**Product**
An electric walking humanoid robot for teaching, 1,700 mm tall, with 21 driven axes. We sell it from our catalogue to universities, technical schools and gait labs.

**Why**
Students need a full-size biped that they can program, overload and repair themselves.

**What it must do**
- Stand on one leg for as long as a lesson needs, and push off from one toe.
- Bend its knees by 130 degrees, swing its legs 100 degrees forward and back, fold its elbows by 130 degrees.
- Carry 1.5 kg at the end of each arm. It needn't grip.
- See depth and colour from head height.
- Run 3.5 h on a charge at 48 V and 350 W mean.

**Limits**
- Mass 61 kg.
- Width 700 mm at most, for lab doors.
- Dry indoor use, 10 to 35 °C, level floors.

**Fits**
- Customers own a gantry with two slings, whose shackles have 12 mm pins. The robot is started and stored hanging there, and may go limp without power.

**Safety and service**
- Emergency stop to ISO 13850, within reach from behind. The computers keep running after a stop.
- Routine service, such as changing fuses, is done while the robot hangs.

**Business**
- 300 a year.
- Catalogue price €60,000; direct cost €24,000.
- We have a general machine shop with printers, electronics benches and an assembly hall. Outside suppliers do casting, forging, sheet metal, plastics, rubber, extrusion, gears, finishing and circuit boards.

The designer's answer:

**What the body asks of its joints**

1. **I size for 70 kg.** My estimate by links is head 1.3, torso 12.3, pelvis 10.8, arms 2 × 4 and legs 2 × 18.8 kg. That is over the target, but the joints must carry what is there.
   - One leg, at the hip's roll axis, 126 mm from the middle: 9.81 × (32.4 × 0.126 + 18.8 × 0.252) = 87 N m.
   - One toe, whose tip lies 175.5 mm ahead of the ankle: 70 × 9.81 × 0.1755 = 121 N m.
   - One bent knee, with the weight 300 mm behind it: 61.4 × 9.81 × 0.3 = 181 N m, for a moment.
   - A straight leg held level: 18.8 kg at about 0.43 m, or 79 N m.

**Four joint units for 21 axes**

2. **Sizes.** One size for all would be cheapest to stock. But the knee's motor weighs 1,250 g and the arm's 161 g, so six knee motors in the arms would add 6.5 kg. I use four sizes of one layout, in two pairs. Each pair shares its rotor bearings, encoders and driver board, so two boards serve 21 joints. This is for the cost aim.

3. **Torque.** Motor × ratio × efficiency gives, rated and peak:
   - Knee and hip pitch: 4.6 × 25 × 0.92 = 106 N m; 322 peak.
   - Hip roll: 2.4 × 50 × 0.9 = 108 N m; the driver limits the peak to 200, which is 4.4 N m at the motor. A 40:1 set would roll the hip a quarter faster, but gives only 86, and one leg asks 87, or 90 with both payloads.
   - Hip yaw 35 and 101, waist 43 and 126. They turn about upright axes and mostly accelerate.
   - Each ankle unit: 0.5 × 50 × 0.9 = 22.5 N m; 67.5 peak.
   - Shoulder pitch 16.6 and 50; shoulder roll, arm yaw and elbow 13.6 and 40.

4. **Inside a unit.** A crossed roller bearing carries the link. Gear set, frameless motor, encoders and driver follow behind it. The stator is bonded into the aluminium housing, which cools it. A tube fixed to the output runs back through the hollow rotor and carries a magnet; the rotor has an optical code ring. Two magnets so close together would disturb each other.

5. **No brakes.** The robot starts on a gantry, so 21 brakes would add cost and mass for nothing that the brief asks.

**Hips that swing past the pelvis**

6. **Pitch units lie level in the pelvis, back to back.** Only 2 mm remain between their covers, so the battery goes into the torso, just above the waist.

7. **The roll unit lies behind the leg.** Unit and yoke stay behind the pitch axis, and leave the front free when a knee is raised. In exchange, the pelvis frame's corners are cut back and the rear shell is narrow. The hip then swings 120 degrees either way.

8. **The roll unit is held at both ends.** Hip pitch torque crosses it over 70 mm between bearings: 322 / 0.070 = 4.6 kN. Hence a 6005 in the rear cheek. The bracket's shelf is 18.5 mm thick over 65.5 mm; the roll unit's peak gives 200,000 / 3,740 mm³ = 53 MPa nominal. Its steps and holes may raise that to about 175 MPa, an estimate, and hip pitch twists it too: fatigue under both has to be worked out.

9. **Dowels carry the large outputs' torque.** Three 8 mm dowels on a 48 mm circle take 322 / (3 × 0.024) = 4.5 kN each, and the screws only clamp.

**An ankle driven from the shin**

10. **Two small units share pitch and roll.** One medium unit on the pitch axis would be strong enough. But its 118 mm casing at a height of 90 mm would clear the 28 mm foot by 3 mm, and roll would need another unit. Two small units across the shin work 52 mm cranks and two rods. Together they pitch the foot with 135 N m, against 121 needed, or 126 with both payloads; opposed, they roll it. Crank, rod and foot form a parallelogram, so the pitch ratio stays 1 over the whole travel.

11. **The shin frame is one milled piece for either leg**, with seats for both units and an arch over the ankle.

**Arms, head and trunk**

12. **Elbow.** Its axis lies 16 mm ahead of the arm, so the forearm folds to 150 degrees. Shoulder roll and elbow have a second bearing in the unit's rear cover, which runs on a pin in the fork's far cheek.

13. **Trunk.** Two 6 mm side plates, base, web and top form the frame, with the battery in front of the web. Each side plate reaches out through the back shell as a lifting eye with a 16 mm hole. Half the weight, 343 N, acts 55 mm from the narrow part's root: 18,900 / 900 mm³ = 21 MPa. The eyes lie behind the body, so it hangs leaning forward.

14. **Head.** A stereo depth camera with a colour camera looks through a smoked acrylic band.

**Power that stops, and computers that don't**

15. **Battery.** 48 V × 30 Ah = 1,440 Wh; 3.5 h at 350 W takes 1,225 Wh, or 85%. Its own 125 A fuse sits in a holder beside the plug, and both stand through the web. Inside the pack, nobody could change it while the robot hangs.

16. **Stop.** A latching button low on the back breaks both leads of the coils of two contactors in series. A separate reset closes them again. The computers have their own 12 V supply ahead of the contactors.

17. **Cables.** Each limb is one chain of power and CAN from unit to unit, 8 mm to the knees and 5 mm elsewhere. Clips hold it, with a slack loop over each joint that it crosses.

**Making 300 a year**

- **Frame and limbs:** milled or turned 7075 where loads are high, 6061 elsewhere. Castings would need tools, and machining of every bearing seat as well. Pockets get inside corners that a cutter can reach.
- **Units:** turned 7075 housings, plates, flanges and covers; 42CrMo4 rotor shafts.
- **Shells:** 14 PC-ABS mouldings, painted. Each opens along one direction with 0.6 to 2 degrees of draft, so that the moulds need no slides. Printing would save the moulds, but 4,200 shells a year would keep printers and finishers busy.
- **Battery strap and camera bracket:** bent 2 mm sheet.
- **Battery stops and knee socket guards:** printed PA12, without tools.
- **Soles:** die-cut rubber, bonded to a 1.5 mm plate.
- **Bought:** motors, gear sets, bearings, seals, encoder parts, rod swivels, battery, computers, camera, fans, contactors, plugs, load straps.

**Assembly**

1. Each unit: output bearing, gear set, rotor, stator, bearing plate, flange, code ring, tube, driver, cover.
2. Pelvis deck with waist unit, then the sides with the pitch units, and the cross plates.
3. Each leg from the hip down; it is then lifted under its bracket and screwed on.
4. Pelvis shells, torso frame, battery, computers, power board.
5. Arms from the shoulder outward, then the head.
6. Torso shells; last of these the back hatch with both fans.

For service, the hatch between the eyes and the lumbar cover below it come off while the robot hangs. The limbs' fuses and the battery's own lie behind them, except the ankles', which sit in plugs at the knees.

**Check against the brief**

- Height and axes: met, 1,701 mm and 21.
- Width: met, 592 mm of 700.
- Mass: missed, about 70 kg against 61. Taking 9 kg out of legs that need their motors is no cheap cure, so I ask the buyer: may it weigh 70?
- Standing on one leg: met on torque. 87 N m, or 90 with both payloads, is within the roll unit's rating of 108; how warm it gets over a lesson is to be tested.
- Push-off from one toe: not shown. The peak of 135 N m holds the 126, but leaves only 9 to accelerate the body. What a step needs has to be worked out, and the ankle units' ratio with it.
- Knee, hip, elbow: met, 145, 120 and 150 degrees against 130, 100 and 130.
- 1.5 kg per arm: met on torque for lifts: even with all 4 kg of the arm at its end, the shoulder needs 29 N m of its peak of 40. The arm's end has no fastening, so a webbing strap for each arm is to come in the box; it isn't in the model yet. Drawn tight round the 35 mm tube, behind the 59 mm ball, it can't slip off and drop the load. At 542 mm it takes 8.0 N m. Held out sideways it leaves the shoulder roll unit 5.6 N m of its rating for the arm itself; how long it holds is to be tested.
- Depth and colour: the camera sees both from 1,633 mm up; its picture through the smoked band is to be tested.
- 48 V, 3.5 h: met on capacity while the pack is new. Its five parallel cells must hold 6 Ah each, which few cells of that size do: 5 Ah cells would give 1,200 Wh, a miss. The cell must be settled with the supplier, and a pack that has aged below 85% replaced; the 350 W mean is to be tested.
- Gantry: the 12 mm pins fit the 16 mm holes; whether the shackles' ears clear the back shell is to be tested, and if they don't, the eyes must reach further out.
- Stop: reachable, 1,165 mm up on the back. ISO 13850 is missed as drawn: the red button needs a yellow ground, not the black cover, and the circuit's performance level has to be worked out. Computers stay on.
- Service while hanging: met for the fans, the limbs' fuses and the battery's own 125 A fuse, which is reached behind the lumbar cover.
- Indoor use at 35 °C: unit temperatures are to be tested.
- Overload and repair by students: units unscrew whole, and drivers limit their torque; what a fall does to the gear sets has to be worked out.
- Volume: processes chosen for 300 a year.
- Cost: not costed, so the €24,000 isn't shown; the parts have to be priced. Shared unit parts, no brakes, moulds without slides and one shin frame for both legs serve it.

Trade-offs: the robot sinks when power goes. It could fall on whoever pressed the stop, so it may stand or walk only under the gantry, in slings with no more slack than its steps need. I ask the buyer whether labs can work so. The eyes have to be worked out for that catch. Waist, shoulder pitch and hip yaw have no hard stops and rely on the controller. A student's faulty program could wind live cables until they tear, so these joints need metal stops, as the arm yaw has. The stops have to be worked out for the knock at full speed: at the shoulder, 1.5 kg at 542 mm and 570 degrees a second brings 22 J, and the arm's own share comes on top. The battery can't give every joint peak torque and top speed at once.

**Not yet fit for release**

The model that follows has no stops for waist, shoulder pitch and hip yaw yet, and its eyes are worked out for hanging only. The eyes' catch, the joint stops, the stop button's ground and its circuit's performance level, the battery's cell, the load straps, the sums for shelf, push-off and falls, the cost and the buyer's answers on mass and gantry hold up the release.

design.py (build123d, millimetres) builds the pieces and their assembly, and ends with product, the parts list, where each made piece names the folder of its shop programs. Its other words: bodies: what moves as one, the first standing still; joins: how the copies of a body hold; joints: a tree, each at 0 in the pose drawn; loops: pins that close a linkage; couples: gears, screws, belts and cables; cables: drawn only; order: each copy with the way it comes from, and how far; show: about six seconds of the product at work; yearly: how many are made in a year; spec: the ratings, loads, sizes and flows of such a product; drives: what moves each axis; tools: tool points with their payload; balances: it walks, flies, swims or balances; tolerances: datums, sizes and fits that matter, by piece. Part 1 of 6:

FILE: design.py
"""Educational humanoid, 1,700 mm tall, with 21 driven axes. It faces -y; its left side is +x."""
import math
from collections import defaultdict
from dataclasses import dataclass, replace
from functools import cache

from build123d import *


# ---------------------------------------------------------------- axes
ANKLE_Z, KNEE_Z, HIP_YAW_Z, HIP_ROLL_Z, HIP_Z = 70, 420, 640, 808, 944
WAIST_Z, TORSO_Z, SHOULDER_Z, ARM_YAW_Z, ELBOW_Z, BALL_Z = 1102, 1124, 1451, 1320, 1235, 938
LEG_X, SHOULDER_X, ARM_X = 126, 236, 248
ROLL_Y = 76  # the leg hangs plumb under the hip pitch axis; its roll unit lies behind it, on the roll axis
HIP_FACE_X, SHOULDER_FACE_X = 89, 101  # output faces of the pitch units
ANKLE_UNIT_Z = {"outer": 255, "inner": 164}
ROD_X, ROD_Z = 59, 90  # the ankle pitches about an axis at the height of the rods' ends, so that crank, rod and foot are a parallelogram
CRANK, SHIN_Y = 52, -26  # the ankle units lie ahead of the leg, and leave room for the heel
ELBOW_Y = -16  # the elbow lies ahead of upper arm and forearm, so that they fold past each other

# ---------------------------------------------------------------- fits and screws
SLIP = 0.04  # a pilot under its bore
LOOSE = 0.16  # a housing in its sleeve
PRESS = 0.04  # a shaft over its bore
SHRUNK = 0.08  # a ring gear over its housing, which is put on hot and grips up to 130 C
NIP = 0.2  # a clamping piece stops so far short of its neighbour, and so bears on the bearing's ring
SEATED = 0.02  # a hardened ring over its seat
SNUG = 0.008  # the same for thin bearings and on journals
BOND = 0.06  # room for retaining compound
REAMED = 0.02  # a dowel hole over or under its pin
EDGE = 0.4  # lead-in and broken edge of turned pieces
PITCH = {2: 0.4, 2.5: 0.45, 3: 0.5, 4: 0.7, 5: 0.8, 6: 1, 8: 1.25}
CLEARANCE = {2: 2.4, 2.5: 2.9, 3: 3.4, 4: 4.5, 5: 5.5, 6: 6.6, 8: 9}
COUNTERBORE = {2: 4.6, 2.5: 5.2, 3: 6.2, 4: 7.8, 5: 9.4, 6: 10.8, 8: 14}
CAP_HEAD = {2: 3.8, 2.5: 4.5, 3: 5.5, 4: 7, 5: 8.5, 6: 10, 8: 13}
SOCKET = {2: 1.5, 2.5: 2, 3: 2.5, 4: 3, 5: 4, 6: 5, 8: 6}
BEARINGS = {"688": (8, 16, 5, 10.6), "6803": (17, 26, 5, 19.9), "6804": (20, 32, 7, 23.8), "6001": (12, 28, 8, 17.1), "6005": (25, 47, 12, 32)}  # bore, outside, width, inner ring
ANKLE_BORE = BEARINGS["6001"][1] - SEATED
INSERT_D, INSERT_L = 4, 5  # M3 heat-set insert
TRUNK, LEAD = 8, 5  # silicone cables with a CAN pair: 2 x 4 mm2 for the legs, 2 x 1 mm2 for waist, ankles and arms
CLIP_T, CLIP_W, CLIP_ARM, CLIP_THREAD = 1.2, 10, 8, {TRUNK: 5, LEAD: 4}  # nylon P-clip: band, width, from the cable's edge to the screw, its screw
IDLER_PIN = (10, 7.99, 14.5)  # its head is pressed into the fork, and its journal floats in the bearing; length
ANKLE_PIN = (16, 11.99, 16)  # the same for the ankle's pitch bearings; its shoulder bears on the inner ring


# ---------------------------------------------------------------- joint units (inside
@dataclass(frozen=True)
class Motor:
    od: float
    stack: float
    coil: float  # end windings beyond the stack
    gap_d: float
    bore: float
    rim: float
    slots: int
    poles: int
    torque: float
    peak: float
    grams: tuple  # stator, rotor


@dataclass(frozen=True)
class Core:
    """What two sizes of unit share: rotor bearings, tube, encoders and driver board."""
    name: str
    bearing: str
    tube: tuple  # outside, wall
    bush: tuple  # round the tube, in the rotor shaft: outside, which is the shaft's bore, and length
    code_ring: tuple  # of the rotor's optical encoder: outside, and the circle that it is read on
    board_d: float
    board_circle: float
    board_screw: float
    ledge: float  # bore of the ledge that the board lies on
    socket: tuple  # depth, width, height
    terminal: tuple  # the stator's plug for three phases and the thermistor: from and to radius, width
    motor_socket: tuple  # over it, on the board: from radius, width, height


@dataclass(frozen=True)
class Unit:
    """A joint unit. Its origin is the middle of the output face; places along the axis are depths behind it."""
    name: str
    core: Core
    motor: Motor
    outside: tuple  # of the housing: (diameter, from depth)
    flange: tuple  # diameter, thickness
    pilot: float
    bolts: tuple  # for the link: circle, thread, grip, length
    pins: tuple  # the carrier's three drive pins: circle, diameter; and the angles of the screws between them
    carrier_screws: tuple  # thread, length, grip
    roller: tuple  # crossed roller bearing: bore, outside, width, rollers' circle, roller
    roller_at: float
    lip: float
    spigot: float  # the carrier stands so far into the roller bearing
    gear: tuple  # the gear set's outline: (diameter, to depth)
    ring_screws: tuple  # circle, count; none where the ring gear is shrunk in over a key and locked by two set screws
    stack_at: float
    web: float
    plate_at: float  # the bearing plate's face toward the motor
    case_end: float
    plate_end: float
    board_at: float
    cover: tuple  # outside, bore, floor, end
    cover_screws: tuple  # circle, thread, grip, length
    grams: tuple  # roller bearing's rings; ring gear, carrier, sun


WIDE = Core("Wide", "6803", (12, 1), (14, 6), (34, 29), 78, 70, 2.5, 63, (10, 34, 9), (31.5, 37, 20), (25.5, 28, 6.5))
NARROW = Core("Narrow", "688", (5, 0.5), (6, 5), (20, 15.5), 48, 41, 2, 35, (7, 20, 8), (18.5, 22.5, 14), (13.2, 20, 5.5))
THREE, SIX = (60, 180, 300), (40, 80, 160, 200, 280, 320)
LARGE = Unit("Large", WIDE, Motor(150, 12, 7.5, 116, 98, 3, 36, 42, 4.6, 14, (920, 330)), ((110, 1.5), (165, 11)), (66, 6), 30, (48, 6, 5, 16), (48, 8, THREE), (5, 20, 14),
             (60, 90, 13, 74, 4.9), 6, 82, 0, ((108, 26), (100, 37), (88, 48.5)), (100.5, 16), 40.5, 7, 62, 63, 69, 71, (106, 94, 83, 88), (101.5, 2.5, 11, 16), (173, 127, 430, 155, 36))
MEDIUM = Unit("Medium", WIDE, Motor(100, 15, 6, 80, 70, 2.5, 24, 28, 2.4, 7, (440, 165)), ((100, 6.5), (118, 8)), (84, 6), 26, (68, 5, 5, 10), (40, 6, SIX), (5, 20, 14),
              (50, 80, 13, 64.3, 4.9), 10.5, 72, 4.5, ((98, 28.5), (78, 32.5), (65, 43)), (88, 12), 35, 5, 57, 58, 61, 63.5, (92, 80, 72.5, 74.5), (87.5, 2.5, 8.5, 12), (157, 113, 400, 110, 26))
SMALL = Unit("Small", NARROW, Motor(60, 10, 4.5, 43, 33, 1.8, 18, 20, 0.5, 1.5, (138, 54)), ((85, 1), (70, 7)), (46, 6), 13, (38, 4, 6, 12), (22, 5, SIX), (3, 16, 11),
             (30, 55, 10, 41.5, 4), 7, 50, 0, ((58, 39),), (), 44.5, 11, 60, 62.5, 65, 68, (69.6, 60, 79, 82), (65, 2.5, 18, 25), (71, 49, 170, 60, 5.7))
ARM = Unit("Arm", NARROW, Motor(50, 14, 4, 35, 26, 1.6, 18, 20, 0.42, 1.25, (112, 49)), ((58, 5),), (38, 4.5), 13, (31, 3, 3, 8), (20.5, 3, SIX), (2.5, 16, 11),
           (25, 41, 8, 32, 3), 6.5, 36, 0, ((48, 30.5),), (), 35.5, 15, 54.5, 57, 60, 63, (58, 50, 71, 73.5), (54, 2, 14.5, 20), (26, 21, 115, 30, 3.3))
UNITS = (LARGE, MEDIUM, SMALL, ARM)
PILOT_H = 1.5  # pilot and clocking pin stand out of the output face
SEAL_BITE = 0.4  # a free seal stands so far into its seats
TUBE_SEAT, MAGNET_T = 9, 2.5  # the encoder tube stands so deep in the flange; the output's magnet lies flush in its other end
MAGNET_GAP, RING_GAP, SHAFT_GAP = 2, 2.5, 4.5  # from the driver board to that magnet, to the rotor's code ring, and to the rotor shaft
BUSH_PLAY = 0.08  # the free bush's bore over its size; pressed in, it runs with 0.08 of play, and with 0.06 at 70 C
PLATE_PILOT, PLATE_RIM = 2.5, 1.5  # the bearing plate stands so far into the housing; in the flat units with a rim of this wall, round the windings
PLATE_POCKET = (79, 123, 4)  # in the large bearing plate: from and to diameter, depth
COLLAR_D, COLLAR_L = 94, 3  # the large ring gear is centred by a collar over the roller bearing; the others by the housing's bore
WINDING_GAP = 1.5  # between the end windings and the large housing's ledge
STATOR_KEY, KEY_PLAY = (3, 14, 0.6, 15), 0.1  # a pin bonded in a groove of the housing clocks stator and bearing plate: diameter, length, its middle outside the stator, angle
PLUG_FLOAT = 0.25  # round the stator's plug in its socket
RING_KEY, KEYWAY_FLARE = (4, 8), 1.5  # a pin in the housing clocks a ring gear as it is shrunk in; the keyway's mouth is so much wider each side
THERMAL_PAD = (18.5, 26, 32, 3.5)  # under the wide driver's switches: from and to radius, width, free thickness
SEALED = (LARGE, MEDIUM, SMALL)  # these have a lip seal in front of the output bearing; the arm's has only the bearing's own seals
AIR_GAP, CARRIER_T, WAVE_T, SEAL_T, BOARD_T, LEDGE_H = 0.6, 6.5, 0.5, 1.3, 1.6, 3
WAVE_FREE = {WIDE: (0.25, 1.5), NARROW: (0.15, 1.1)}  # the wave washers, which are drawn as they are squeezed: strip, free height
# bus plugs: their socket, the length of the boot, and where the cable leaves it
PLUGS = {"Wide": (WIDE, 20, "end"), "Angled": (WIDE, 20, "back"), "Long": (WIDE, 42, "side"), "Fused": (WIDE, 42, "side"), "Narrow": (NARROW, 20, "end"), "Narrow angled": (NARROW, 26, "back"),
         "Terminating": (NARROW, 20, "end")}
LARGE_MOUNT, LARGE_RIM, LARGE_WALL = 132, 157.5, 3  # circle of 16 M5 on both faces, of which a link uses five or six; circle of the plate's screws; wall round the gear set
# grooves round the housings: diameter, from depth, to depth
BANDS = {MEDIUM: ((114, 15, 21), (114, 23, 29), (114, 31, 37), (114, 39, 45)), SMALL: ((68.5, 26, 48),), LARGE: ((164, 49, 51),)}
GUARD = (33, 54, 58, 4)  # round the knee's socket: half height, from and to radius, thickness of its foot
MEDIUM_MOUNT, SMALL_MOUNT, ARM_MOUNT = 109, 77, 50
IDLER_BOSS, IDLER_END = 22, 77  # on the arm unit's cover
STUB_PILOT = 16  # in the large unit's cover
GEAR_SETS = {(LARGE, 25): "planetary", (SMALL, 36): "planetary", (SMALL, 50): "cycloidal", (MEDIUM, 50): "cycloidal", (MEDIUM, 20): "cycloidal", (MEDIUM, 16): "cycloidal", (ARM, 36): "cycloidal"}
# efficiency, sense of the output, and the names of the fixed part, the output and the input
GEAR_KINDS = {"planetary": (0.92, 1, ("ring gear", "planet carrier", "sun gear")), "cycloidal": (0.9, -1, ("pin ring", "carrier", "eccentric"))}
HIP_ROLL_PEAK = 200  # N m; its driver's current limit keeps the gear set under this

# ---------------------------------------------------------------- pelvis (about the hip pitch axis
FRAME_X, FRAME_Y, FRAME_TOP, FRAME_T, DECK_T, CROSS_T = 78, 81, 84, 8, 7, 6
# the frame's corners are cut back for the hip roll units, which pass them when a leg swings up behind
FRAME_SIDE = ((48, -52, 6), (73, -20, 20), (73, 14, 9), (FRAME_Y, 22), (FRAME_Y, 48), (47, FRAME_TOP))
DECK = ((FRAME_X + FRAME_T, 45, 3), (62, FRAME_Y))
CROSS_PLATE = ((20, 78, 8.5), (20, FRAME_TOP + DECK_T), (61, FRAME_TOP + DECK_T, 3), (FRAME_X + FRAME_T + 1, 47, 3), (FRAME_X + FRAME_T + 1, 23, 3))
WAIST_SLEEVE = ((142, 0), (142, 13), (132, 13), (132, 34), (142, 34), (142, 55), (134, 55), (134, 38), (126, 38), (126, 13))
WAIST_BRACKET = ((42, 0), (53, 8), (53, 22), (41, 22), (41, 8, 4.5))
WAIST_BRACKET_Y = 28
PLUG_WAY = WIDE.socket[1] / 2 + 1.5  # half the width of a window for two wide plugs
MARKS = (2.4, 3)  # pairs of small holes in the front of waist sleeve and elbow holder: diameter, from their middle
IMU = (32, 12, 24)

# ---------------------------------------------------------------- leg
HIP_DISC, HIP_HUB, SHELF_END, SHELF_Z, SHELF_Y = (110, 4), (66, 14), 68, (-22, -3.5), (ROLL_Y - 44, ROLL_Y + 40)
SHELF_ROOT, SHELF_LIP, SHELF_GAP = 8.5, 10, 0.5  # the shelf's front lies clear over the yoke's bend
HIP_CLIP_BOSS = (12, 30, 20)  # diameter and place
YOKE = ((0, 0, 43), (88, -8, -44), (48, 60, 25), (54, 114, 8), (-13.5, 113, 9), (-63, 62, -40))  # circles that the outline runs round
YOKE_FRONT, YOKE_BACK, YOKE_TOP, YOKE_T, YOKE_BEND = -51, 41, 122, 11, 25
YOKE_STEP, YOKE_SEAT, YOKE_SEAT_T = YOKE_FRONT + YOKE_BEND, HIP_Z + SHELF_Z[0] - HIP_ROLL_Z, 12  # behind its bend the yoke steps down for the shelf's thick part
ROLL_FACE, SHELF_STEP = YOKE_FRONT + YOKE_T, ROLL_Y + YOKE_STEP + SHELF_GAP
BEVEL = 2.5  # round the yoke's front, and along the outer edges of the knee fork and its cap
CHEEK_T, CHEEK_R, CHEEK_TOP = 14, 28, 23  # the last is half its width
RING_R, RING_FRONT, RING_BACK = 71, 5, 23
ROLL_CAP, ROLL_CAP_CUP = (136, 4), (101, 68, 79, 4)  # its flange: diameter, thickness; its bridge over the unit's cover: diameter, width, depth of its back, thickness
SADDLE = ((40, -80), (40, -61, 16), (53.5, -45), (45, -38))
SADDLE_Z, SADDLE_FLOOR = -80, 8
SADDLE_POCKET, SADDLE_RIBS = (33, -56, 64), (-44, 52, -52)  # half width, from and to y; between these y the saddle's sides are only so high
CAP_D, CAP_H, CAP_SKIRT, CAP_PILOT = 135, 25, 33, 30
HATCH = (44, 27, 7, -85, 64)  # recess in the front of cap and saddle: width, height, corner, height of its middle, its floor
PLUG_D, PLUG_BORE, PLUG_NECK, PLUG_L = 88, 78, 7, 24
COLUMN_TOP, COLUMN_D, COLUMN_WAIST, COLUMN_PILOT = 633, 96, 65, 22
COLUMN_PIN_Z, COLUMN_PIN_L, COLUMN_HOLE_Z = 622, 95, 542
FORK = ((40, -53), (51, -53), (51, 115, 18), (-44, 115, 18), (-73, 50, 40), (-73, 0), (-59, 0), (-59, 47, 30), (-35, 101, 11), (40, 101, 11))
FORK_SIDE = ((0, -42, 11), (0, 0, 35))
FORK_WINDOW = (17, 44, 88)  # half width, from and to height
TIE_AT, TIE_POST, TIE_W, TIE_T = (-57.75, 67), (FORK_SIDE[1][2] + 0.1, 14.1), 4.8, 1.3  # round the rear post of the sloping cheek: its rear face and thickness
FORK_FACE, FORK_INNER, FORK_CHEEK, FORK_BRIDGE, FORK_TOP = 40, -59, 14, 101, 115
STUB_FLANGE, STUB_BEARING = (64, 6), 14  # the bearing lies so far behind the unit's cover
KNEE_SEAT = BEARINGS["6804"][1] + 0.06  # the outer ring floats between fork and cap, which can't pinch it
SHIN_IN, SHIN_OUT, SHIN_CHEEK, SHIN_RING = 17, 29, 37, 43
SHIN_TOP, SHIN_WINDOW, SHIN_HEAD_Y = -114, (-300, -126), (-46, 16)  # below the knee; the depth of its head
KNEE_BRACKET = ((SHIN_OUT, SHIN_TOP), (SHIN_CHEEK, -105), (SHIN_CHEEK, -30), (SHIN_OUT + SLIP, -30), (SHIN_OUT + SLIP, -95, 6.5), (21, -103, 6.5))
KNEE_BRACKET_EAR, KNEE_BRACKET_WINDOW = (46.5, -48.5, 8.5), (-33, 15, -95, -74)  # round its outermost screws; from and to y and z
ARCH_IN, ARCH_OUT, ANKLE_EYE, ANKLE_SEAT = 28, 38, 18, 30
ARCH_TOP = ROD_Z - KNEE_Z + BEARINGS["6001"][1] / 2 + 2  # the arch's shoulders leave a wall over the pitch bearings' seats
SHIN_FRONT = ((SHIN_OUT, SHIN_TOP), (SHIN_OUT, -309, 6.5), (ARCH_OUT, ARCH_TOP), (ARCH_OUT, -360), (ARCH_IN, -360), (ARCH_IN, -328, 6.5), (12, -317, 6.5))
SHIN_NECK = ((-ANKLE_EYE, 0), (ANKLE_EYE, 0), (8, 60), (-22, 60))  # from the ankle up to the lower ring
SHIN_HOLES, SHIN_MARK = ((27.5, -104), (27, -316)), (4.5, -120)
CROSS_BAR, CROSS_CHEEK, CROSS_HUB, CROSS_LOW, CROSS_Y = 13, (38.5, 46), 24, -13, 48  # half its depth; from and to x; round the shaft; its underside; the shaft's shoulders
CROSS_SHAFT = 16
BLOCK_Y, BLOCK_T, BLOCK_SEAT = 44, 12, 2
BLOCK_FOOT, BLOCK_CORNER, TOE_HALF, HEEL_HALF, HEEL_CROWN = 31, 15, 37, 46, 19
TOE_CAP, TOE_SEAM, TOE_SLOT = (34, 9, 23), 0.8, (31, -29, -15, 4)  # half width, height and crown; the bevel along the split; two recesses: from x, from and to z, depth
EAR, EAR_BACK = (32, 43), (55, 4, 9)  # the heel block's ears: from and to x; the circle that their backs run round
HEEL_SHOULDER = (34, 3)  # behind the heel's bearing, where it takes the rods' forward thrust: diameter, thickness
CIRCLIP, CIRCLIP_GROOVE = (1.2, 4.8, 2.9, 2, 5.4), (29.4, 1.3)  # DIN 472 28 x 1.2, in front of that bearing: thickness, lugs, width, plier holes, gap; its groove
FOOT_TOP, SOLE_T, SOLE_PLATE_T, FOOT_SKIN, FOOT_RIB, FOOT_BOSS = 28, 4, 1.5, 2.5, 3, 10
FOOT = ((0, -108, 67.5), (27.5, 45, 40), (-27.5, 45, 40))  # 260 long
CRANK_HUB, CRANK_T, CRANK_END, ROD_BOSS = 49, 10, 9, 14
ROD_T, ROD_EYE, ROD_SHANK = 7, 36, 14
SWIVEL = (8, 30, 7, 25, 24)  # spherical plain bearing 17 x 30 between two spacers for M8: bore, outside, ring's width, ball, width over the spacers
ROD_BORE = SWIVEL[1] - SEATED

# ---------------------------------------------------------------- torso (above the base plate's underside
SIDE_X, SIDE_T, PLATE_T, WEB_Y, WEB_TOP, TOP_AT = 88, 6, 8, 30, 286, 363
SHOULDER_H = SHOULDER_Z - TORSO_Z
EYE_Y, EYE_Z, EYE_R, EYE_HOLE = 112, 270, 15, 16  # the lifting eye that each side reaches out through the back shell
EYE = ((45, EYE_Z - EYE_R, 12), (EYE_Y + EYE_R, EYE_Z - EYE_R, 14), (EYE_Y + EYE_R, EYE_Z + EYE_R, 14), (45, EYE_Z + EYE_R, 12))
SIDE = ((-45, 0), (45, 0), *EYE, (45, 345, 20), (30, 372.5), (-30, 372.5), (-45, 345, 20))
BATTERY, BATTERY_PLUG, STRAP_W, STRAP_T = (156, 106, 158), (38, 28, 24), 60, 2  # the plug: x, height, and its end behind the web's front
BATTERY_FUSE = ((-50, -26, 21.5, 61.5), 13)  # its holder, beside the plug: from and to x, from and to height; its end behind the web's front
FOAM, FOAM_GAP = (20, 72, 3), 2  # the strap squeezes the battery onto strips of foam
FOAM_UNDER, FOAM_BEHIND = ((47, -11),), ((67, 51), (67, 127))
SIDE_WINDOW, SIDE_WINDOWS = (-33, 24, 70), (16, 98, 180)  # from and to y, height; their lower edges
BATTERY_STOP, BATTERY_STOP_Z, BATTERY_PLAY = (-45, 26, 12, 3), 92, 0.5  # a bar on each side: from and to y, height, lead-in
PERCEPTION, MOTION = (116, 52, 92, 238), (117, 38, 108, 230)  # computers: width, depth, height, height of the middle
POWER_BOARD, POWER_BOARD_Z, SPACER_L = (138, 112), 118, 6
POWER_HOLES = [(x, y) for x in (-62, 62) for y in (-50, 0, 50)]
# the power board's sockets: place on the board, and height
POWER_PLUGS = {"battery plus": (-46, -29, 8), "battery minus": (-30, -46, 8), "charger": (-62, -34, 10), "waist": (34, -47, 13), "left arm": (-49, 47, 13), "right arm": (49, 47, 13),
               "perception": (-35, 50, 10), "motion": (-2, 50, 10), "bus": (30, 51, 7), "left fan": (-21, 51, 7), "right fan": (13, 51, 7), "brake resistor": (62, 18, 11), "thermostat": (63, 8, 7),
               "power button": (63, -12, 7), "reset button": (63, -23, 7), "stop button": (63, -36, 7)}
LEG_SOCKET_Y = -34  # the back of the legs' socket, which looks down
CONTACTOR, CONTACTORS = (38, 33, 36), ((-36, 5), (4, 5))  # its size, and their places on the board
RESISTOR, RESISTOR_Z = (40, 20, 72, 1.5), (174, 260)  # brake resistor: width, height, length, its feet; the heights of their screws
NECK_POST, NECK_CIRCLE, NECK_FLOOR = (44, 22, 57), 33, 3  # the floors of neck cover and head bowl lie on the post
FAN, FAN_T, FAN_HOLES, FAN_AT = 60, 15, 50, (33, 95, 232)
PANEL_Y, PANEL_Z, PANEL_HALF, PANEL_DEEP = 101, 41, (54, 28), 28
PANEL_PARTS = {"Stop button": (0, 0), "Power button": (-36, -12), "Reset button": (-36, 12), "Charging socket": (36, 0)}  # from the panel's middle
GROMMET, GROMMET_AT = (11, 14, 17, 1.5), (72, 184)  # in the web: bore, seat, flange and its thickness
CABLE_NOTCH = (26, 68)  # in the floor of the lumbar cover: half width, its back

# ---------------------------------------------------------------- arm
HUB_D, HUB_BORE, HUB_END_X, HUB_SPIGOT, HUB_SCREW_X = 52, 46, 198, 14, 191
HUB_LINES = (9, 2, 19, 23.6)  # two grooves in its front: from the middle, width, length, their floor from the axis
NARROW_WAY = NARROW.socket[1] / 2 + 1  # half the width of a window for two narrow plugs
HOLDER_R, HOLDER_LIP, ARM_FORK, ARM_CHEEK = 32.5, 3, 40, 6
SHOULDER_CHEEK_R, SHOULDER_BASE = 24, (-53, -45, 22)  # the fork's base: underside, top, half width
SLEEVE_FLANGE = (76, 7)
STOP_RING, STOP_Z, STOP_EAR = 80, (3, 20), (42, 4.5)  # its heights above the yaw flange; ears: place, radius
YAW_PLATE, YAW_NECK, YAW_SPIGOT, YAW_PIN_AT, YAW_PIN_L = (80, 7, 15), (44, 23), 22, 19, 40  # diameters and depths below the yaw flange
HOLDER_FRONT = ((36.5, -34.5), (38, -30), (38, 56.5, 4.5), (27.5, 56.5, 7), (22, 62))
HOLDER_HALF, HOLDER_EYES = 14, (33.5, 52)
ELBOW_CHEEK_R, ELBOW_BASE = 22, (-41, -35, 17)
SOCKET_PROFILE = ((36, 0), (36, -1.5), (31, -4), (31, -6), (52, -6), (52, -37), (50, -37), (50, -50), (52, -50), (52, -71), (41, -71), (41, -80))
SOCKET_FLOOR, SOCKET_RELIEF, FOREARM_PILOT = -20, (43, -30, -66), 12  # the tube is bonded above and below the relief
TUBE_D, TUBE_WALL, BALL_D, BALL_FLOOR = 35, 1.5, 59, 10

# ---------------------------------------------------------------- shells
WALL, COVER_WALL, HEAD_WALL, SEAM, SEAM_HOLE = 2.6, 2.2, 3, 0.5, 4.2
DRAFT, FLANK_DRAFT, BOSS_DRAFT = 1, 2, 0.6  # degrees: of walls along a mould's pull, of round flanks at its parting, of bosses and pins
LEAN, FLANK_LEAN, BOSS_LEAN = (math.tan(math.radians(a)) for a in (DRAFT, FLANK_DRAFT, BOSS_DRAFT))
INSERT_BOSS, BOSS_CORE, BOSS_WALL = 8, 39, 1.8
ARCH, ARCH_X = 35, (22, 118)  # the lower edge of the chest rises by ARCH between these distances from the middle
# height, half width, depth in front and behind, crease, its bevel, how far the flank lies back, share of the arch
CHEST = ((1240, 137, 108, 102, 59, 11, 4, 1), (1285, 138, 112, 104, 72, 13, 8, 0.75), (1322, 141, 115, 106, 86, 16, 11, 0.45), (1355, 149, 117, 107, 103, 20, 14, 0.15),
         (1381, 162, 117, 107, 121, 22, 16, 0), (1400, 177, 116, 106, 136, 21, 16, 0), (1418, 190, 113, 104, 151, 15, 15, 0), (1435, 196, 108, 101, 157, 6, 12, 0),
         (1455, 197, 97, 95, 148, 5, 7, 0), (1472, 192, 81, 87, 129, 5, 2, 0), (1483, 184, 67, 78, 112, 5, 0, 0), (1490, 174, 59, 71, 100, 5, 0, 0))
SHOULDER_TOP = ((1502, 130, 44, 55, 75, 5, 0, 0), (1510, 95, 31, 40, 55, 5, 0, 0), (1515, 66, 18, 24, 38, 5, 0, 0))
CHEST_HEM, CHEST_SIDE, HEM_Z = (123, 97, 95), 175, 1198
BELLY = ((1181, 121, 95, 93, 1), (1150, 112, 91, 90, 0.5), (1121, 105, 88, 87, 0))
BELLY_BAND, BELLY_OPENING = 15, (56, 46)
COLLAR, COLLAR_FULL = (68, 80, 66), 2.6  # half width, depth in front and behind; its fullness
NECK = ((1519, 61, 68, 58, 0.85), (1533, 54.5, 57, 53, 0.4), (1544, 52.5, 52, 51.5, 0.12), (1555, 52, 51, 51, 0))
COLLAR_Z, COLLAR_DIP, COLLAR_FOOT = 1515, (28, 15), 1463  # the upper edge of its band, how far that dips in front and behind, and its hidden lower edge
CHEST_SEAM, BELLY_SEAM = ((131.5, 1265), (163, 1392)), ((110.5, 1166),)
BACK_POSTS, BELLY_POSTS = ((78, 1250), (78, 1335)), ((66, 1150),)
# the back's hatch, between the lifting eyes: half width, top, corner; its screws; their lugs' underside, seat and half width
BACK_HATCH, HATCH_POSTS, HATCH_LUG = (70, 1428, 10), ((63, 1257), (63, 1408)), (82.5, 89.5, 7)
# the pelvis shells' right halves, from the top down: a corner of the edge, its radius and its depth; the corner of the face that the bevel runs to, and its radius
PELVIS_FRONT = ((80, 1038, 12, 89, 84, 1032, 14), (107, 1074, 12, 76, 113, 1062, 5), (136.5, 1074, 2, 72, 125, 1062, 2), (177, 1022, 200, 68, 157, 1017, 130), (198, 971, 1, 62, 180, 987, 4),
                (186, 950.5, 1, 46, 171, 980, 4), (109, 950.5, 40, 39, 103, 975, 55), (87, 932, 45, 86, 72, 950, 70), (66, 902, 100, 81, 48, 912, 100), (39, 823.5, 4, 30, 25, 829, 7), (26, 810.5, 4, 14, 18, 823, 7))
PELVIS_REAR = ((54, 1038, 4, 89, 47, 1032, 4), (54, 867, 20, 85, 44, 869, 20), *PELVIS_FRONT[-2:])  # narrow, for the legs' backward swing
PELVIS_DEPTH, PELVIS_CROWN = 96, (94.5, 990, 1400)  # where the bevels end; the dome that cuts them: its depth, the height of its middle, its radius
HIP_ROOM = ((80, 84.5), (88, 76), (95, 57), (104, 38))  # round the pitch unit and its bracket: distance from the middle, radius
WING_ROOT, WING_BACK = 88, ((-9, 0), (-69, 104))  # the wings are open behind, where the hip swings up: from this x, and behind this line
PELVIS_SCREWS, CROTCH_Z, CROTCH_NOTCH = (42, 68), 815, (3, 1.2)
# head: height, half width, half depth, corner
HEAD_CAP = ((1652, 122.5, 92, 77), (1662, 121.5, 91.5, 76), (1672, 112, 85, 71), (1681, 99, 75, 63), (1689, 81, 61, 52), (1696, 54, 41, 35), (1700, 24, 18, 15), (1701, 6, 4.5, 3.8))
HEAD_BOWL = ((1555, 52, 51, 49), (1564, 54, 53, 50), (1571, 63, 58, 53), (1576, 81, 67, 59), (1583, 97, 76, 65), (1592, 110, 84, 71), (1603, 120.5, 90.5, 76), (1613, 122.5, 92, 77))
VISOR, VISOR_T, VISOR_Z, VISOR_LIP = (118.5, 88, 74), 2, (1603, 1663), (60, 36)
VISOR_H, LINER, LINER_WINDOW = VISOR_Z[1] - VISOR_Z[0], (0.5, 1), (170, 40)  # the liner's thickness and its margin; its window round the lenses
LENS_Z, LENSES = 1633, ((-68, 30), (68, 30), (33, 16), (0, 4.5))
VISOR_SEAM, MICROPHONE = 0.2, 3  # room for the cement; the hole in its front
HEAD_POSTS = ((90, 30), (-90, 30), (0, 73))
CAMERA, CAMERA_PLUG, BRACKET_Y = (168, 28, 32), 12, -30
# shoulder cover, about the roll axis: height, middle, half width, half depth, fullness
SHOULDER_COVER = ((-93, 10, 50, 52, 2.3), (-55, 8, 50, 53, 2.9), (-25, 5, 50, 53, 3.4), (0, 2, 48, 53, 3.6), (24, 0, 46, 52, 3.4), (42, 0, 44, 44, 3))
COVER_TOP, COVER_DISH, COVER_SLOT, COVER_SCREWS = 38, (41, 51), (28, 38), 16
COVER_FACE = 4  # the front cover's face stands so much further out, between two hollow flanks
COVER_FLANKS = ((150, (34, -48.8, -42), 18), (220, (-21, -49, -68), -27))  # radius, a place on the flank, how far it is turned from the front
COVER_NOTCHES = ((-42, -52), (54, -23))


# ================================================================ features
ADD, CUT, KEEP = Mode.ADD, Mode.SUBTRACT, Mode.INTERSECT
WAYS = {"+X": (1, 0, 0), "-X": (-1, 0, 0), "+Y": (0, 1, 0), "-Y": (0, -1, 0), "+Z": (0, 0, 1), "-Z": (0, 0, -1)}
FAR = 400  # clear of any piece


def point(axis, level, u=0, v=0):
    """A point at a level along an axis; u and v are the other two coordinates, in their order."""
    return Vector({"X": (level, u, v), "Y": (u, level, v), "Z": (u, v, level)}[axis[-1]])


def direction(way):
    return Vector(WAYS[way] if isinstance(way, str) else way)


def frame(origin, z, x):
    return Plane(origin, x_dir=direction(x), z_dir=direction(z)).location


def polar(circle, count, start=0):
    return [(circle / 2 * math.cos(a), circle / 2 * math.sin(a)) for a in (math.radians(start + 360 * k / count) for k in range(count))]


def quad(u, v):
    return [(u, v), (-u, v), (-u, -v), (u, -v)]


def both(half):
    """An outline that is symmetric in its first coordinate, from its right half."""
    return [*half, *[(-c[0], *c[1:]) for c in half[::-1] if c[0]]]


def joined(arcs):
    """A face from a ring of corners, each a point or the three points of an arc."""
    edges = []
    for here, after in zip(arcs, arcs[1:] + arcs[:1]):
        if len(here) == 3:
            edges.append(Edge.make_three_point_arc(*here))
        if (after[0] - here[-1]).length > 1e-6:
            edges.append(Edge.make_line(here[-1], after[0]))
    face = Face(Wire(edges))
    return face if face.normal_at().Z > 0 else -face


def outline(corners):
    """A sketch through corners (u, v), rounded where a radius follows."""
    arcs = []
    for k, c in enumerate(corners):
        p = Vector(c[:2])
        if len(c) == 2:
            arcs.append([p])
            continue
        a, b = ((Vector(n[:2]) - p).normalized() for n in (corners[k - 1], corners[(k + 1) % len(corners)]))
        half = math.acos(a.dot(b)) / 2
        arcs.append([p + a * (c[2] / math.tan(half)), p + (a + b).normalized() * (c[2] / math.sin(half) - c[2]), p + b * (c[2] / math.tan(half))])
    return joined(arcs)


def belt(circles):
    """A sketch that runs anticlockwise round circles (u, v, radius); a negative radius is hollow."""
    sides = [math.atan2(b[1] - a[1], b[0] - a[0]) - math.acos((a[2] - b[2]) / math.dist(a[:2], b[:2])) for a, b in zip(circles, [*circles[1:], circles[0]])]
    arcs = []
    for k, (u, v, r) in enumerate(circles):
        start = sides[k - 1]
        sweep = (sides[k] - start) % math.tau - (math.tau if r < 0 else 0)
        arcs.append([Vector(u + r * math.cos(start + sweep * t), v + r * math.sin(start + sweep * t)) for t in ((0, 0.5, 1) if r else (0,))])
    return joined(arcs)


def disc(d, u=0, v=0):
    return Face(Wire.make_circle(d / 2)).translate((u, v, 0))


def patch(u0, u1, v0, v1, r=0):
    return outline([(u, v, r) if r else (u, v) for u, v in ((u0, v0), (u1, v0), (u1, v1), (u0, v1))])


def blend(sketch, r):
    """Rounds a sketch's inside corners for the cutter."""
    return Face(sketch.faces()[0].outer_wire().offset_2d(r).offset_2d(-r))


def pad(axis, start, end, *sketches, taper=0, mode=ADD):
    """Extrudes sketches along an axis, from one level to another; with a taper they narrow toward the end."""
    plane = {"X": Plane.YZ.offset(start), "Y": Plane.XZ.offset(-start), "Z": Plane.XY.offset(start)}[axis]
    extrude([plane * s for s in sketches], amount=abs(end - start), dir=point(axis, end - start).normalized(), taper=taper, mode=mode)


def turn(profile, edge=EDGE, mode=ADD):
    """Revolves a profile of (diameter, z) about z. Square outside corners get a chamfer; a third figure is a radius."""
    points = [(p[0] / 2, *p[1:]) for k, p in enumerate(profile) if p[:2] != profile[k - 1][:2]]
    hand = sum(a[0] * b[1] - a[1] * b[0] for a, b in zip(points, points[1:] + points[:1]))
    corners = []
    for k, c in enumerate(points):
        p = Vector(c[:2])
        a, b = (Vector(n[:2]) - p for n in (points[k - 1], points[(k + 1) % len(points)]))
        if edge and len(c) == 2 and c[0] and abs(a.dot(b)) < 1e-6 and b.cross(a).Z * hand > 0 and min(a.length, b.length) > 2.4 * edge:
            corners += [tuple(p + w.normalized() * edge)[:2] for w in (a, b)]
        elif abs(a.cross(b).Z) > 1e-9:
            corners.append(c)
    revolve(Plane.XZ * outline(corners), Axis.Z, mode=mode)


def tube(bore, outside, z0, z1):
    return [(bore, z0), (outside, z0), (outside, z1), (bore, z1)]


def deep(*profile):
    """A profile given in depths behind a unit's output face."""
    return [(d, -depth) for d, depth in profile]


def drill(places, profile, mode=CUT):
    """Cuts a hole with this profile of (diameter, z) at each place."""
    corners = [(0, profile[0][1]), *[(d / 2, z) for d, z in profile], (0, profile[-1][1])]
    tool = Solid.revolve(Plane.XZ * outline(corners), 360, Axis.Z)
    add([place * tool for place in places], mode=mode)


def bored(axis, mouth, floor, d, u=0, v=0):
    """Cuts a seat, with a lead-in at its mouth."""
    drill(spots("+-"[floor < mouth] + axis, mouth, [(u, v)]), lead_in(d, abs(floor - mouth)))


def lead_in(d, depth):
    return [(d + 2 * EDGE, 0), (d, EDGE), (d, depth)]


def spigot(axis, root, tip, d, u=0, v=0):
    """Adds a journal or pilot, with a lead-in at its tip."""
    length = abs(tip - root)
    section = outline([(0, 0), (d / 2, 0), (d / 2, length - EDGE), (d / 2 - EDGE, length), (0, length)])
    add(spots("+-"[tip < root] + axis, root, [(u, v)])[0] * Solid.revolve(Plane.XZ * section, 360, Axis.Z))


def spots(way, level, where):
    return tuple(frame(point(way, level, u, v), way, "+Y" if way[1] == "X" else "+X") for u, v in where)


@dataclass(frozen=True)
class Screws:
    """A pattern of screws. Each place lies on the tapped face, with z toward the head, which bears at z = grip."""
    d: float
    length: float
    grip: float
    places: tuple
    head: str = "cap"  # cap, flat, button or set

    def at(self, *frames):
        return replace(self, places=tuple(f * p for f in frames for p in self.places))

    def only(self, test):
        return replace(self, places=tuple(p for p in self.places if test(p.position)))

    def clear(self, sunk=0, hole=0):
        """Cuts the clearance holes, counterbored over the length sunk."""
        d, top = hole or CLEARANCE[self.d], self.grip
        if self.head == "flat":
            rim = 2.24 * self.d + 0.08
            drill(self.places, [(d, 0), (d, top - (rim - d) / 2), (rim + 2 * sunk, top + sunk)])
        else:
            drill(self.places, [(d, 0), (d, top), *([(COUNTERBORE[self.d], top), (COUNTERBORE[self.d], top + sunk)] if sunk else [])])

    def tap(self, through=0):
        """Cuts the tapped holes: through a wall of this thickness, or blind, with the tap drill going on."""
        pitch = PITCH[self.d]
        depth, core = self.length - self.grip + 1.5 * pitch, round(self.d - pitch + 0.001, 2 if self.d < 4 else 1)
        drill(self.places, [(self.d, 0), (self.d, -through)] if through else [(self.d, 0), (self.d, -depth), (core, -depth), (core, -depth - 2 * pitch)])

    def threads(self, depth):
        return [{"male": False, "d": self.d, "pitch": PITCH[self.d], "from": list(p.position), "to": list((p * Pos(0, 0, -depth)).position)} for p in self.places]


@dataclass(frozen=True)
class Dowels:
    """A pattern of dowel pins, half of each in either piece. Each place lies on the joint's face, with z toward the piece that holds them."""
    d: float
    length: float
    places: tuple

    def at(self, *frames):
        return replace(self, places=tuple(f * p for f in frames for p in self.places))

    def ream(self, d, way, through):
        depth, pilot = self.length / 2 + 0.5, round(d - 0.2, 1)
        drill(self.places, [(d, 0), (d, way * through)] if through else [(d, 0), (d, way * depth), (pilot, way * depth), (pilot, way * (depth + 1.5))])

    def tight(self, through=0):
        self.ream(self.d - REAMED, 1, through)

    def slip(self, through=0):
        self.ream(self.d + REAMED, -1, through)


# ================================================================ screw patterns, each in the frame of the joint that it lies at
def output_screws(u):
    circle, d, grip, length = u.bolts
    return Screws(d, length, grip, spots("+Z", 0, polar(circle, 6, 30)))


def gear_at(u):
    return u.roller_at + u.roller[2]


def hub_end(u):
    """The back of the output flange."""
    return gear_at(u) - u.spigot


def drive_pins(u):
    return polar(u.pins[0], 3)


def carrier_screws(u):
    return Screws(*u.carrier_screws, spots("+Z", -hub_end(u) - NIP, [polar(u.pins[0], 1, angle)[0] for angle in u.pins[2]]))


def gear_face(u):
    """The front of the ring gear's flange."""
    return gear_at(u) - (u is LARGE)


def gear_wall(u):
    """The housing's face behind the roller bearing."""
    return gear_face(u) - NIP


def gear_seat(u):
    """The housing's bore in front of the stator."""
    return {LARGE: u.motor.od - 2 * (u.motor.rim - WINDING_GAP), MEDIUM: u.gear[0][0] + REAMED}.get(u, u.gear[0][0] - SHRUNK)


def ring_screws(u):
    """The large ring gear is screwed on from the front, the medium one from inside; both clamp the roller bearing's outer ring."""
    if u is LARGE:
        return Screws(4, 16, 9, spots("+Z", -gear_face(u), polar(*u.ring_screws)))
    return Screws(4, 16, u.gear[0][1] - gear_wall(u), spots("-Z", -gear_wall(u), polar(*u.ring_screws, 15)), "flat")


def radial(d, z, angles):
    """Places round a cylinder about z, at angles from +x."""
    return tuple(Rot(0, 0, a) * frame((d / 2, 0, z), "+X", "+Z") for a in angles)


def dog_screws(u):
    """They stand in two wide holes of a ring gear that is shrunk in, and keep it on the roller bearing."""
    return Screws(4, 8, -0.3, radial(u.outside[-1][0], -gear_at(u) - 3.5, (120, 240)), "set")


def ring_key(u):
    """The outer end of the pin that clocks such a ring gear, with z outward."""
    dogs = dog_screws(u)
    return radial(u.outside[-1][0] + 2 * dogs.grip, dogs.places[0].position.Z, [180])[0]


def stator_key(u):
    _, _, out, angle = STATOR_KEY
    return polar(u.motor.od + 2 * out, 1, angle)[0]


def key_groove(u, start, end):
    pad("Z", start, end, disc(STATOR_KEY[0] + KEY_PLAY, *stator_key(u)), mode=CUT)


def dog_wall(u):
    return (u.outside[-1][0] - u.gear[0][0]) / 2


def clip_screws(cable, places):
    return Screws(CLIP_THREAD[cable], 8, 2 * CLIP_T, places, "button")


def plate_screws(u):
    if u is LARGE:
        return Screws(4, 10, 2, spots("-Z", -u.case_end, polar(LARGE_RIM, 8, 22.5)))
    return Screws(4, 10, u.plate_end - u.case_end, spots("-Z", -u.case_end, polar(MEDIUM_MOUNT, 4)), "flat")


def cover_screws(u):
    circle, d, grip, length = u.cover_screws
    return Screws(d, length, grip, spots("-Z", -(u.plate_end if u.ring_screws else u.case_end), polar(circle, 4, 45)))


def board_holes(core):
    return polar(core.board_circle, 2, 90)


def board_screws(u):
    return Screws(u.core.board_screw, 6, BOARD_T, spots("-Z", -u.board_at, board_holes(u.core)))


def medium_mount(length):
    """Eight screws through the mount and the bearing plate into the housing."""
    return Screws(4, length, length - 7, spots("-Z", -MEDIUM.case_end, [p for k, p in enumerate(polar(MEDIUM_MOUNT, 12)) if k % 3]))


def large_mount(angles):
    return [(LARGE_MOUNT / 2 * math.sin(math.radians(a)), LARGE_MOUNT / 2 * math.cos(math.radians(a))) for a in angles]


def output_seat(u, face, sunk=0, through=0, fork=False, screws=None):
    """Cuts into a link what an output flange asks: pilot bore, six screw holes, and a hole for the clocking pin or three for the large unit's dowels."""
    depth = through or PILOT_H + 0.5
    drill([face], [(u.pilot, 0), (u.pilot, depth)] if fork else lead_in(u.pilot, depth))
    if u is LARGE:
        OUTPUT_DOWELS.at(face).tight(sunk)
    else:
        drill([face * Pos(*drive_pins(u)[0])], [(u.pins[1] + 0.1, 0), (u.pins[1] + 0.1, depth)])
    (screws or output_screws(u)).at(face).clear(sunk)


LARGE_FRONT = LARGE.outside[1][1]
OUTPUT_DOWELS = Dowels(LARGE.pins[1], 16, spots("+Z", 0, drive_pins(LARGE)))  # they carry the peak torque, 4.5 kN each
SMALL_SCREWS = Screws(3, 8, 2.8, spots("+Z", -SMALL.outside[1][1], polar(SMALL_MOUNT, 6)))
ARM_SCREWS = Screws(3, 8, HOLDER_LIP, spots("+Z", -ARM.outside[0][1], polar(ARM_MOUNT, 6)), "flat")
SLEEVE_SCREWS = replace(ARM_SCREWS, head="cap")
STUB_SCREWS = Screws(4, 6, 2, spots("-Z", -LARGE.cover[3], polar(48, 4)))
GUARD_SCREWS = Screws(3, 8, GUARD[3], spots("-Z", -LARGE.cover[3], [(39, -13), (39, 13)]), "flat")
# pelvis
HIP_UNIT_SCREWS = Screws(5, 10, 3, spots("+X", FRAME_X, large_mount((-112.5, -67.5, -22.5, 22.5, 67.5, 112.5))))
DECK_SCREWS = Screws(4, 10, 2.8, spots("+Z", FRAME_TOP, [(FRAME_X + FRAME_T / 2 - 0.5, y) for y in (-39, -13, 13, 39)]))
DECK_DOWELS = Dowels(4, 12, spots("+Z", FRAME_TOP, [(FRAME_X + FRAME_T / 2 - 0.5, y) for y in (-26, 26)]))
CROSS_SCREWS = Screws(5, 12, CROSS_T, spots("-Y", -FRAME_Y, both([(FRAME_X + FRAME_T / 2, z) for z in (29, 42)])), "flat")
DECK_EDGE_SCREWS = Screws(3, 12, CROSS_T, spots("-Y", -FRAME_Y, both([(x, FRAME_TOP + DECK_T / 2) for x in (27, 42, 56)])), "flat")
HIP_CLIP_SCREWS = clip_screws(TRUNK, spots("+Y", -FRAME_Y, both([(58, 76)])))
TRUNK_CLIP_SCREWS = clip_screws(TRUNK, spots("+Y", -FRAME_Y, both([(25, 68)])))
IMU_SCREWS = Screws(3, 8, 3, spots("+Y", -FRAME_Y, [(0, 32), (0, 64)]))
PELVIS_SHELL_SCREWS = Screws(3, 8, 3.3, spots("+Z", FRAME_TOP + DECK_T, quad(*PELVIS_SCREWS)), "flat")
WAIST_FACE = frame((0, 0, WAIST_Z - HIP_Z), "+Z", "+Y")
WAIST_SCREWS = medium_mount(20)
HALF_TURN = Rot(0, 0, 180)
SIDE_CROSS_SCREWS = CROSS_SCREWS.at(Pos(), HALF_TURN).only(lambda p: p.X > 0)
# leg
HIP_FACE = frame((0, 0, 0), "+X", "-Z")
SHELF_SCREWS = Screws(5, 20, 11, spots("+Z", YOKE_SEAT, [(x, y) for x in (-10, 22) for y in (-16, 3, 22)]))
SHELF_DOWELS = Dowels(6, 16, spots("+Z", YOKE_SEAT, [(6, -14), (6, 22)]))
BRACKET_CLIP_SCREW = clip_screws(TRUNK, spots("+X", HIP_HUB[1], [HIP_CLIP_BOSS[1:]]))  # on the right
CLIP_SCREW = Screws(3, 8, 2.2, spots("+Z", HIP_Z + SHELF_Z[1] - HIP_ROLL_Z, [(4, -30)]), "flat")
YOKE_ON_BRACKET = Pos(LEG_X - HIP_FACE_X, ROLL_Y, HIP_ROLL_Z - HIP_Z)
ROLL_FRAME = frame((0, ROLL_FACE, 0), "-Y", "+X")
CHEEK_SCREWS = Screws(6, 20, 8, spots("+Y", YOKE_BACK, both([(16, YOKE_SEAT - YOKE_SEAT_T / 2)])))
CHEEK_DOWELS = Dowels(6, 16, spots("+Y", YOKE_BACK, both([(6, YOKE_SEAT - YOKE_SEAT_T / 2)])))
RING_SCREWS = medium_mount(16)
ROLL_CAP_SCREWS = Screws(4, 12, ROLL_CAP[1], spots("-Z", ROLL_FACE - RING_BACK, [polar(129, 1, a + b)[0] for a in (30, 70, 110, 150) for b in (0, 180)]))

SADDLE_SCREWS = Screws(6, 16, SADDLE_FLOOR, spots("+Z", SADDLE_Z, both([(14, 58), (12, -55)])))
YAW_FRAME = frame((0, 0, HIP_YAW_Z - HIP_ROLL_Z), "-Z", "+Y")
CAP_SCREWS = medium_mount(30)
PLUG_SCREWS = replace(output_screws(MEDIUM), length=16, grip=PLUG_NECK + 4)
PLUG_SIDE_SCREWS = Screws(5, 10, (COLUMN_D - PLUG_D) / 2 - 0.4, radial(PLUG_D, 620 - KNEE_Z, (0, 45, 135, 180)), "flat")  # about the knee
PLUG_SIDE_HOLES = PLUG_SIDE_SCREWS.at((Pos(0, 0, HIP_ROLL_Z - KNEE_Z) * YAW_FRAME).inverse())
COLUMN_SCREWS = Screws(8, 20, 6, spots("-Z", FORK_TOP, polar(46, 4, 45)))
COLUMN_CLIP_SCREW = clip_screws(TRUNK, radial(COLUMN_WAIST, 140, [90]))
KNEE_CLIP_SCREW = clip_screws(TRUNK, spots("-Z", -LARGE.plate_end, [(-LARGE_MOUNT / 2, 0)]))  # in a free hole of the bearing plate
KNEE_FRAME = frame((FORK_FACE, 0, 0), "+X", "+Z")
KNEE_CAP_SCREWS = Screws(5, 25, 16, spots("-Z", 0, [(FORK_INNER - FORK_CHEEK / 2, y) for y in (-23, 23)]))
KNEE_CAP_DOWELS = Dowels(4, 12, spots("-Z", 0, [(FORK_INNER - FORK_CHEEK / 2, y) for y in (-30, 30)]))
SHIN_ANGLES = (135, 157.5, 180, 202.5, 225)
SHIN_SCREWS = Screws(5, 10, 3, spots("+X", SHIN_OUT, large_mount(SHIN_ANGLES)))
SHIN_HEAD_SCREWS = Screws(6, 16, 4.5, spots("+Z", SHIN_TOP, both([(10, y) for y in (SHIN_HEAD_Y[0] + 9, SHIN_HEAD_Y[1] - 9)])))
SHIN_DOWELS = Dowels(6, 16, spots("+Z", SHIN_TOP, [(0, y) for y in (-28, -2)]))
TOE_CAP_SCREWS = Screws(4, 12, 4.5, spots("+Z", 0, both([(28, -BLOCK_Y - BLOCK_T / 2)])))
FOOT_SCREWS = Screws(6, 20, 9, spots("-Z", FOOT_TOP - BLOCK_SEAT - ANKLE_Z, quad(20, BLOCK_Y + BLOCK_T / 2)))
SOLE_SCREWS = Screws(4, 8, SOLE_PLATE_T, spots("-Z", SOLE_T + SOLE_PLATE_T - ANKLE_Z, both([(0, -166), (58, -115), (58, 0), (0, 75.5)])), "button")
CROSS_END = CROSS_Y + BEARINGS["6001"][2] - 0.3
CROSS_END_SCREW = Screws(5, 12, 1.3, spots("-Z", -CROSS_END, [(0, 0)]), "button")
PIN_SCREWS = Screws(3, 6, -0.5, spots("+Y", CROSS_BAR, both([(sum(CROSS_CHEEK) / 2, ROD_Z - ANKLE_Z)])), "set")  # each stands in a slot of an ankle pin, and keeps it in
PIN_FLAT = CROSS_BAR + PIN_SCREWS.grip - PIN_SCREWS.length  # the slot's floor, from the pin's axis
CRANK_FRAME = frame((0, 0, 0), "+Z", "+X")
CRANK_FACE = SHIN_OUT + SMALL.outside[1][1]
ROD_SCREW = Screws(8, 35, SWIVEL[4], (Pos(),), "button")
# torso
BASE_SCREWS = Screws(5, 12, 2.8, spots("+Z", 0, quad(47, 18)))
BASE_DOWELS = Dowels(6, 16, spots("+Z", 0, both([(47, 0)])))
WEB_MID, TOP_MID = WEB_Y + PLATE_T / 2, TOP_AT + PLATE_T / 2
FRAME_SCREWS = {"base": Screws(4, 16, SIDE_T, spots("+X", SIDE_X, [(y, PLATE_T / 2) for y in (-33, -22, 22, 33)])),
                "web": Screws(4, 12, SIDE_T - 2, spots("+X", SIDE_X, [(WEB_MID, z) for z in (50, 150, 250)])),
                "top": Screws(4, 12, SIDE_T - 2, spots("+X", SIDE_X, [(y, TOP_MID) for y in (-24, 24)]))}
SIDE_CLIP_SCREW = clip_screws(LEAD, spots("+X", SIDE_X + SIDE_T, [(50, EYE_Z)]))
WEB_CLIP_SCREWS = clip_screws(TRUNK, spots("+Y", WEB_Y + PLATE_T, both([(28, PLATE_T + 6)])))
STOP_SCREWS = Screws(3, 10, SIDE_T, spots("+X", SIDE_X, [(y, BATTERY_STOP_Z) for y in (-36, 17)]))
RESISTOR_SCREWS = Screws(4, 6, RESISTOR[3], spots("-X", -SIDE_X - SIDE_T, [(0, z) for z in RESISTOR_Z]))
SHOULDER_FRAME = frame((SHOULDER_FACE_X, 0, SHOULDER_H), "+X", "+Y")
BATTERY_FRONT = WEB_Y - FOAM_GAP - BATTERY[1]
STRAP_TOP = PLATE_T + FOAM_GAP + BATTERY[2]
STRAP_FOOT_SCREWS = Screws(4, 10, STRAP_T, spots("-Y", BATTERY_FRONT, [(-18, PLATE_T / 2), (18, PLATE_T / 2)]))
STRAP_HEAD_SCREWS = Screws(4, 8, STRAP_T, spots("-Y", WEB_Y, [(-18, STRAP_TOP + 13), (18, STRAP_TOP + 13)]))
PERCEPTION_SCREWS = Screws(3, 8, 2, spots("-Y", WEB_Y, [(x, PERCEPTION[3] + z) for x, z in quad(64, 36)]))
MOTION_SCREWS = Screws(3, 8, 2, spots("+Y", WEB_Y + PLATE_T, [(x, MOTION[3] + z) for x, z in quad(64, 16)]))
POWER_SCREWS = Screws(3, 12, SPACER_L + BOARD_T, spots("+Y", WEB_Y + PLATE_T, [(x, POWER_BOARD_Z + z) for x, z in POWER_HOLES]))
BACK_SCREWS, BELLY_SCREWS = (Screws(4, 10, 3, spots("+Y", WEB_Y + PLATE_T, [(x, z - TORSO_Z) for x, z in both(posts)])) for posts in (BACK_POSTS, BELLY_POSTS))
CHEST_SEAM_SCREWS, BELLY_SEAM_SCREWS = (Screws(3, 8, 3, spots("+Y", 0, [(x, z - TORSO_Z) for x, z in both(seam)])) for seam in (CHEST_SEAM, BELLY_SEAM))
HATCH_SCREWS = Screws(3, 8, 3, spots("+Y", HATCH_LUG[1], [(x, z - TORSO_Z) for x, z in both(HATCH_POSTS)]))
CROTCH_SCREW = Screws(3, 8, 3, spots("+Y", 0, [(0, CROTCH_Z - HIP_Z)]))
FAN_SCREWS = Screws(3, 20, FAN_T, spots("-Y", FAN_AT[1], [(s * (FAN_AT[0] + k * FAN_HOLES / 2), FAN_AT[2] + k * FAN_HOLES / 2) for s in (1, -1) for k in (1, -1)]))
NECK_FOOT = TOP_AT + PLATE_T
NECK_TOP = NECK_FOOT + NECK_POST[2]
HEAD_FLOOR = NECK_TOP + 2 * NECK_FLOOR
NECK_FOOT_SCREWS = Screws(4, 10, 3.5, spots("-Z", NECK_FOOT, polar(NECK_CIRCLE, 4, 45)))
NECK_TOP_SCREWS = Screws(4, 16, HEAD_FLOOR - NECK_TOP + STRAP_T, spots("+Z", NECK_TOP, polar(NECK_CIRCLE, 4, 45)))
CAMERA_SCREWS = Screws(3, 8, STRAP_T, spots("+Y", BRACKET_Y, [(x, LENS_Z - TORSO_Z) for x in (-15, 15)]))
HEAD_JOINT = HEAD_CAP[0][0] - TORSO_Z
HEAD_SCREWS = Screws(3, 8, 3, spots("-Z", HEAD_JOINT, HEAD_POSTS))
# arm
HUB_SCREWS = Screws(3, 10, (HUB_D - HUB_BORE) / 2 - 0.2, tuple(Rot(a, 0, 0) * frame((HUB_SCREW_X - SHOULDER_X, HUB_BORE / 2, 0), "+Y", "+X") for a in range(60, 360, 60)), "flat")
HUB_FRAME = frame((SHOULDER_FACE_X - SHOULDER_X, 0, 0), "+X", "+Y")
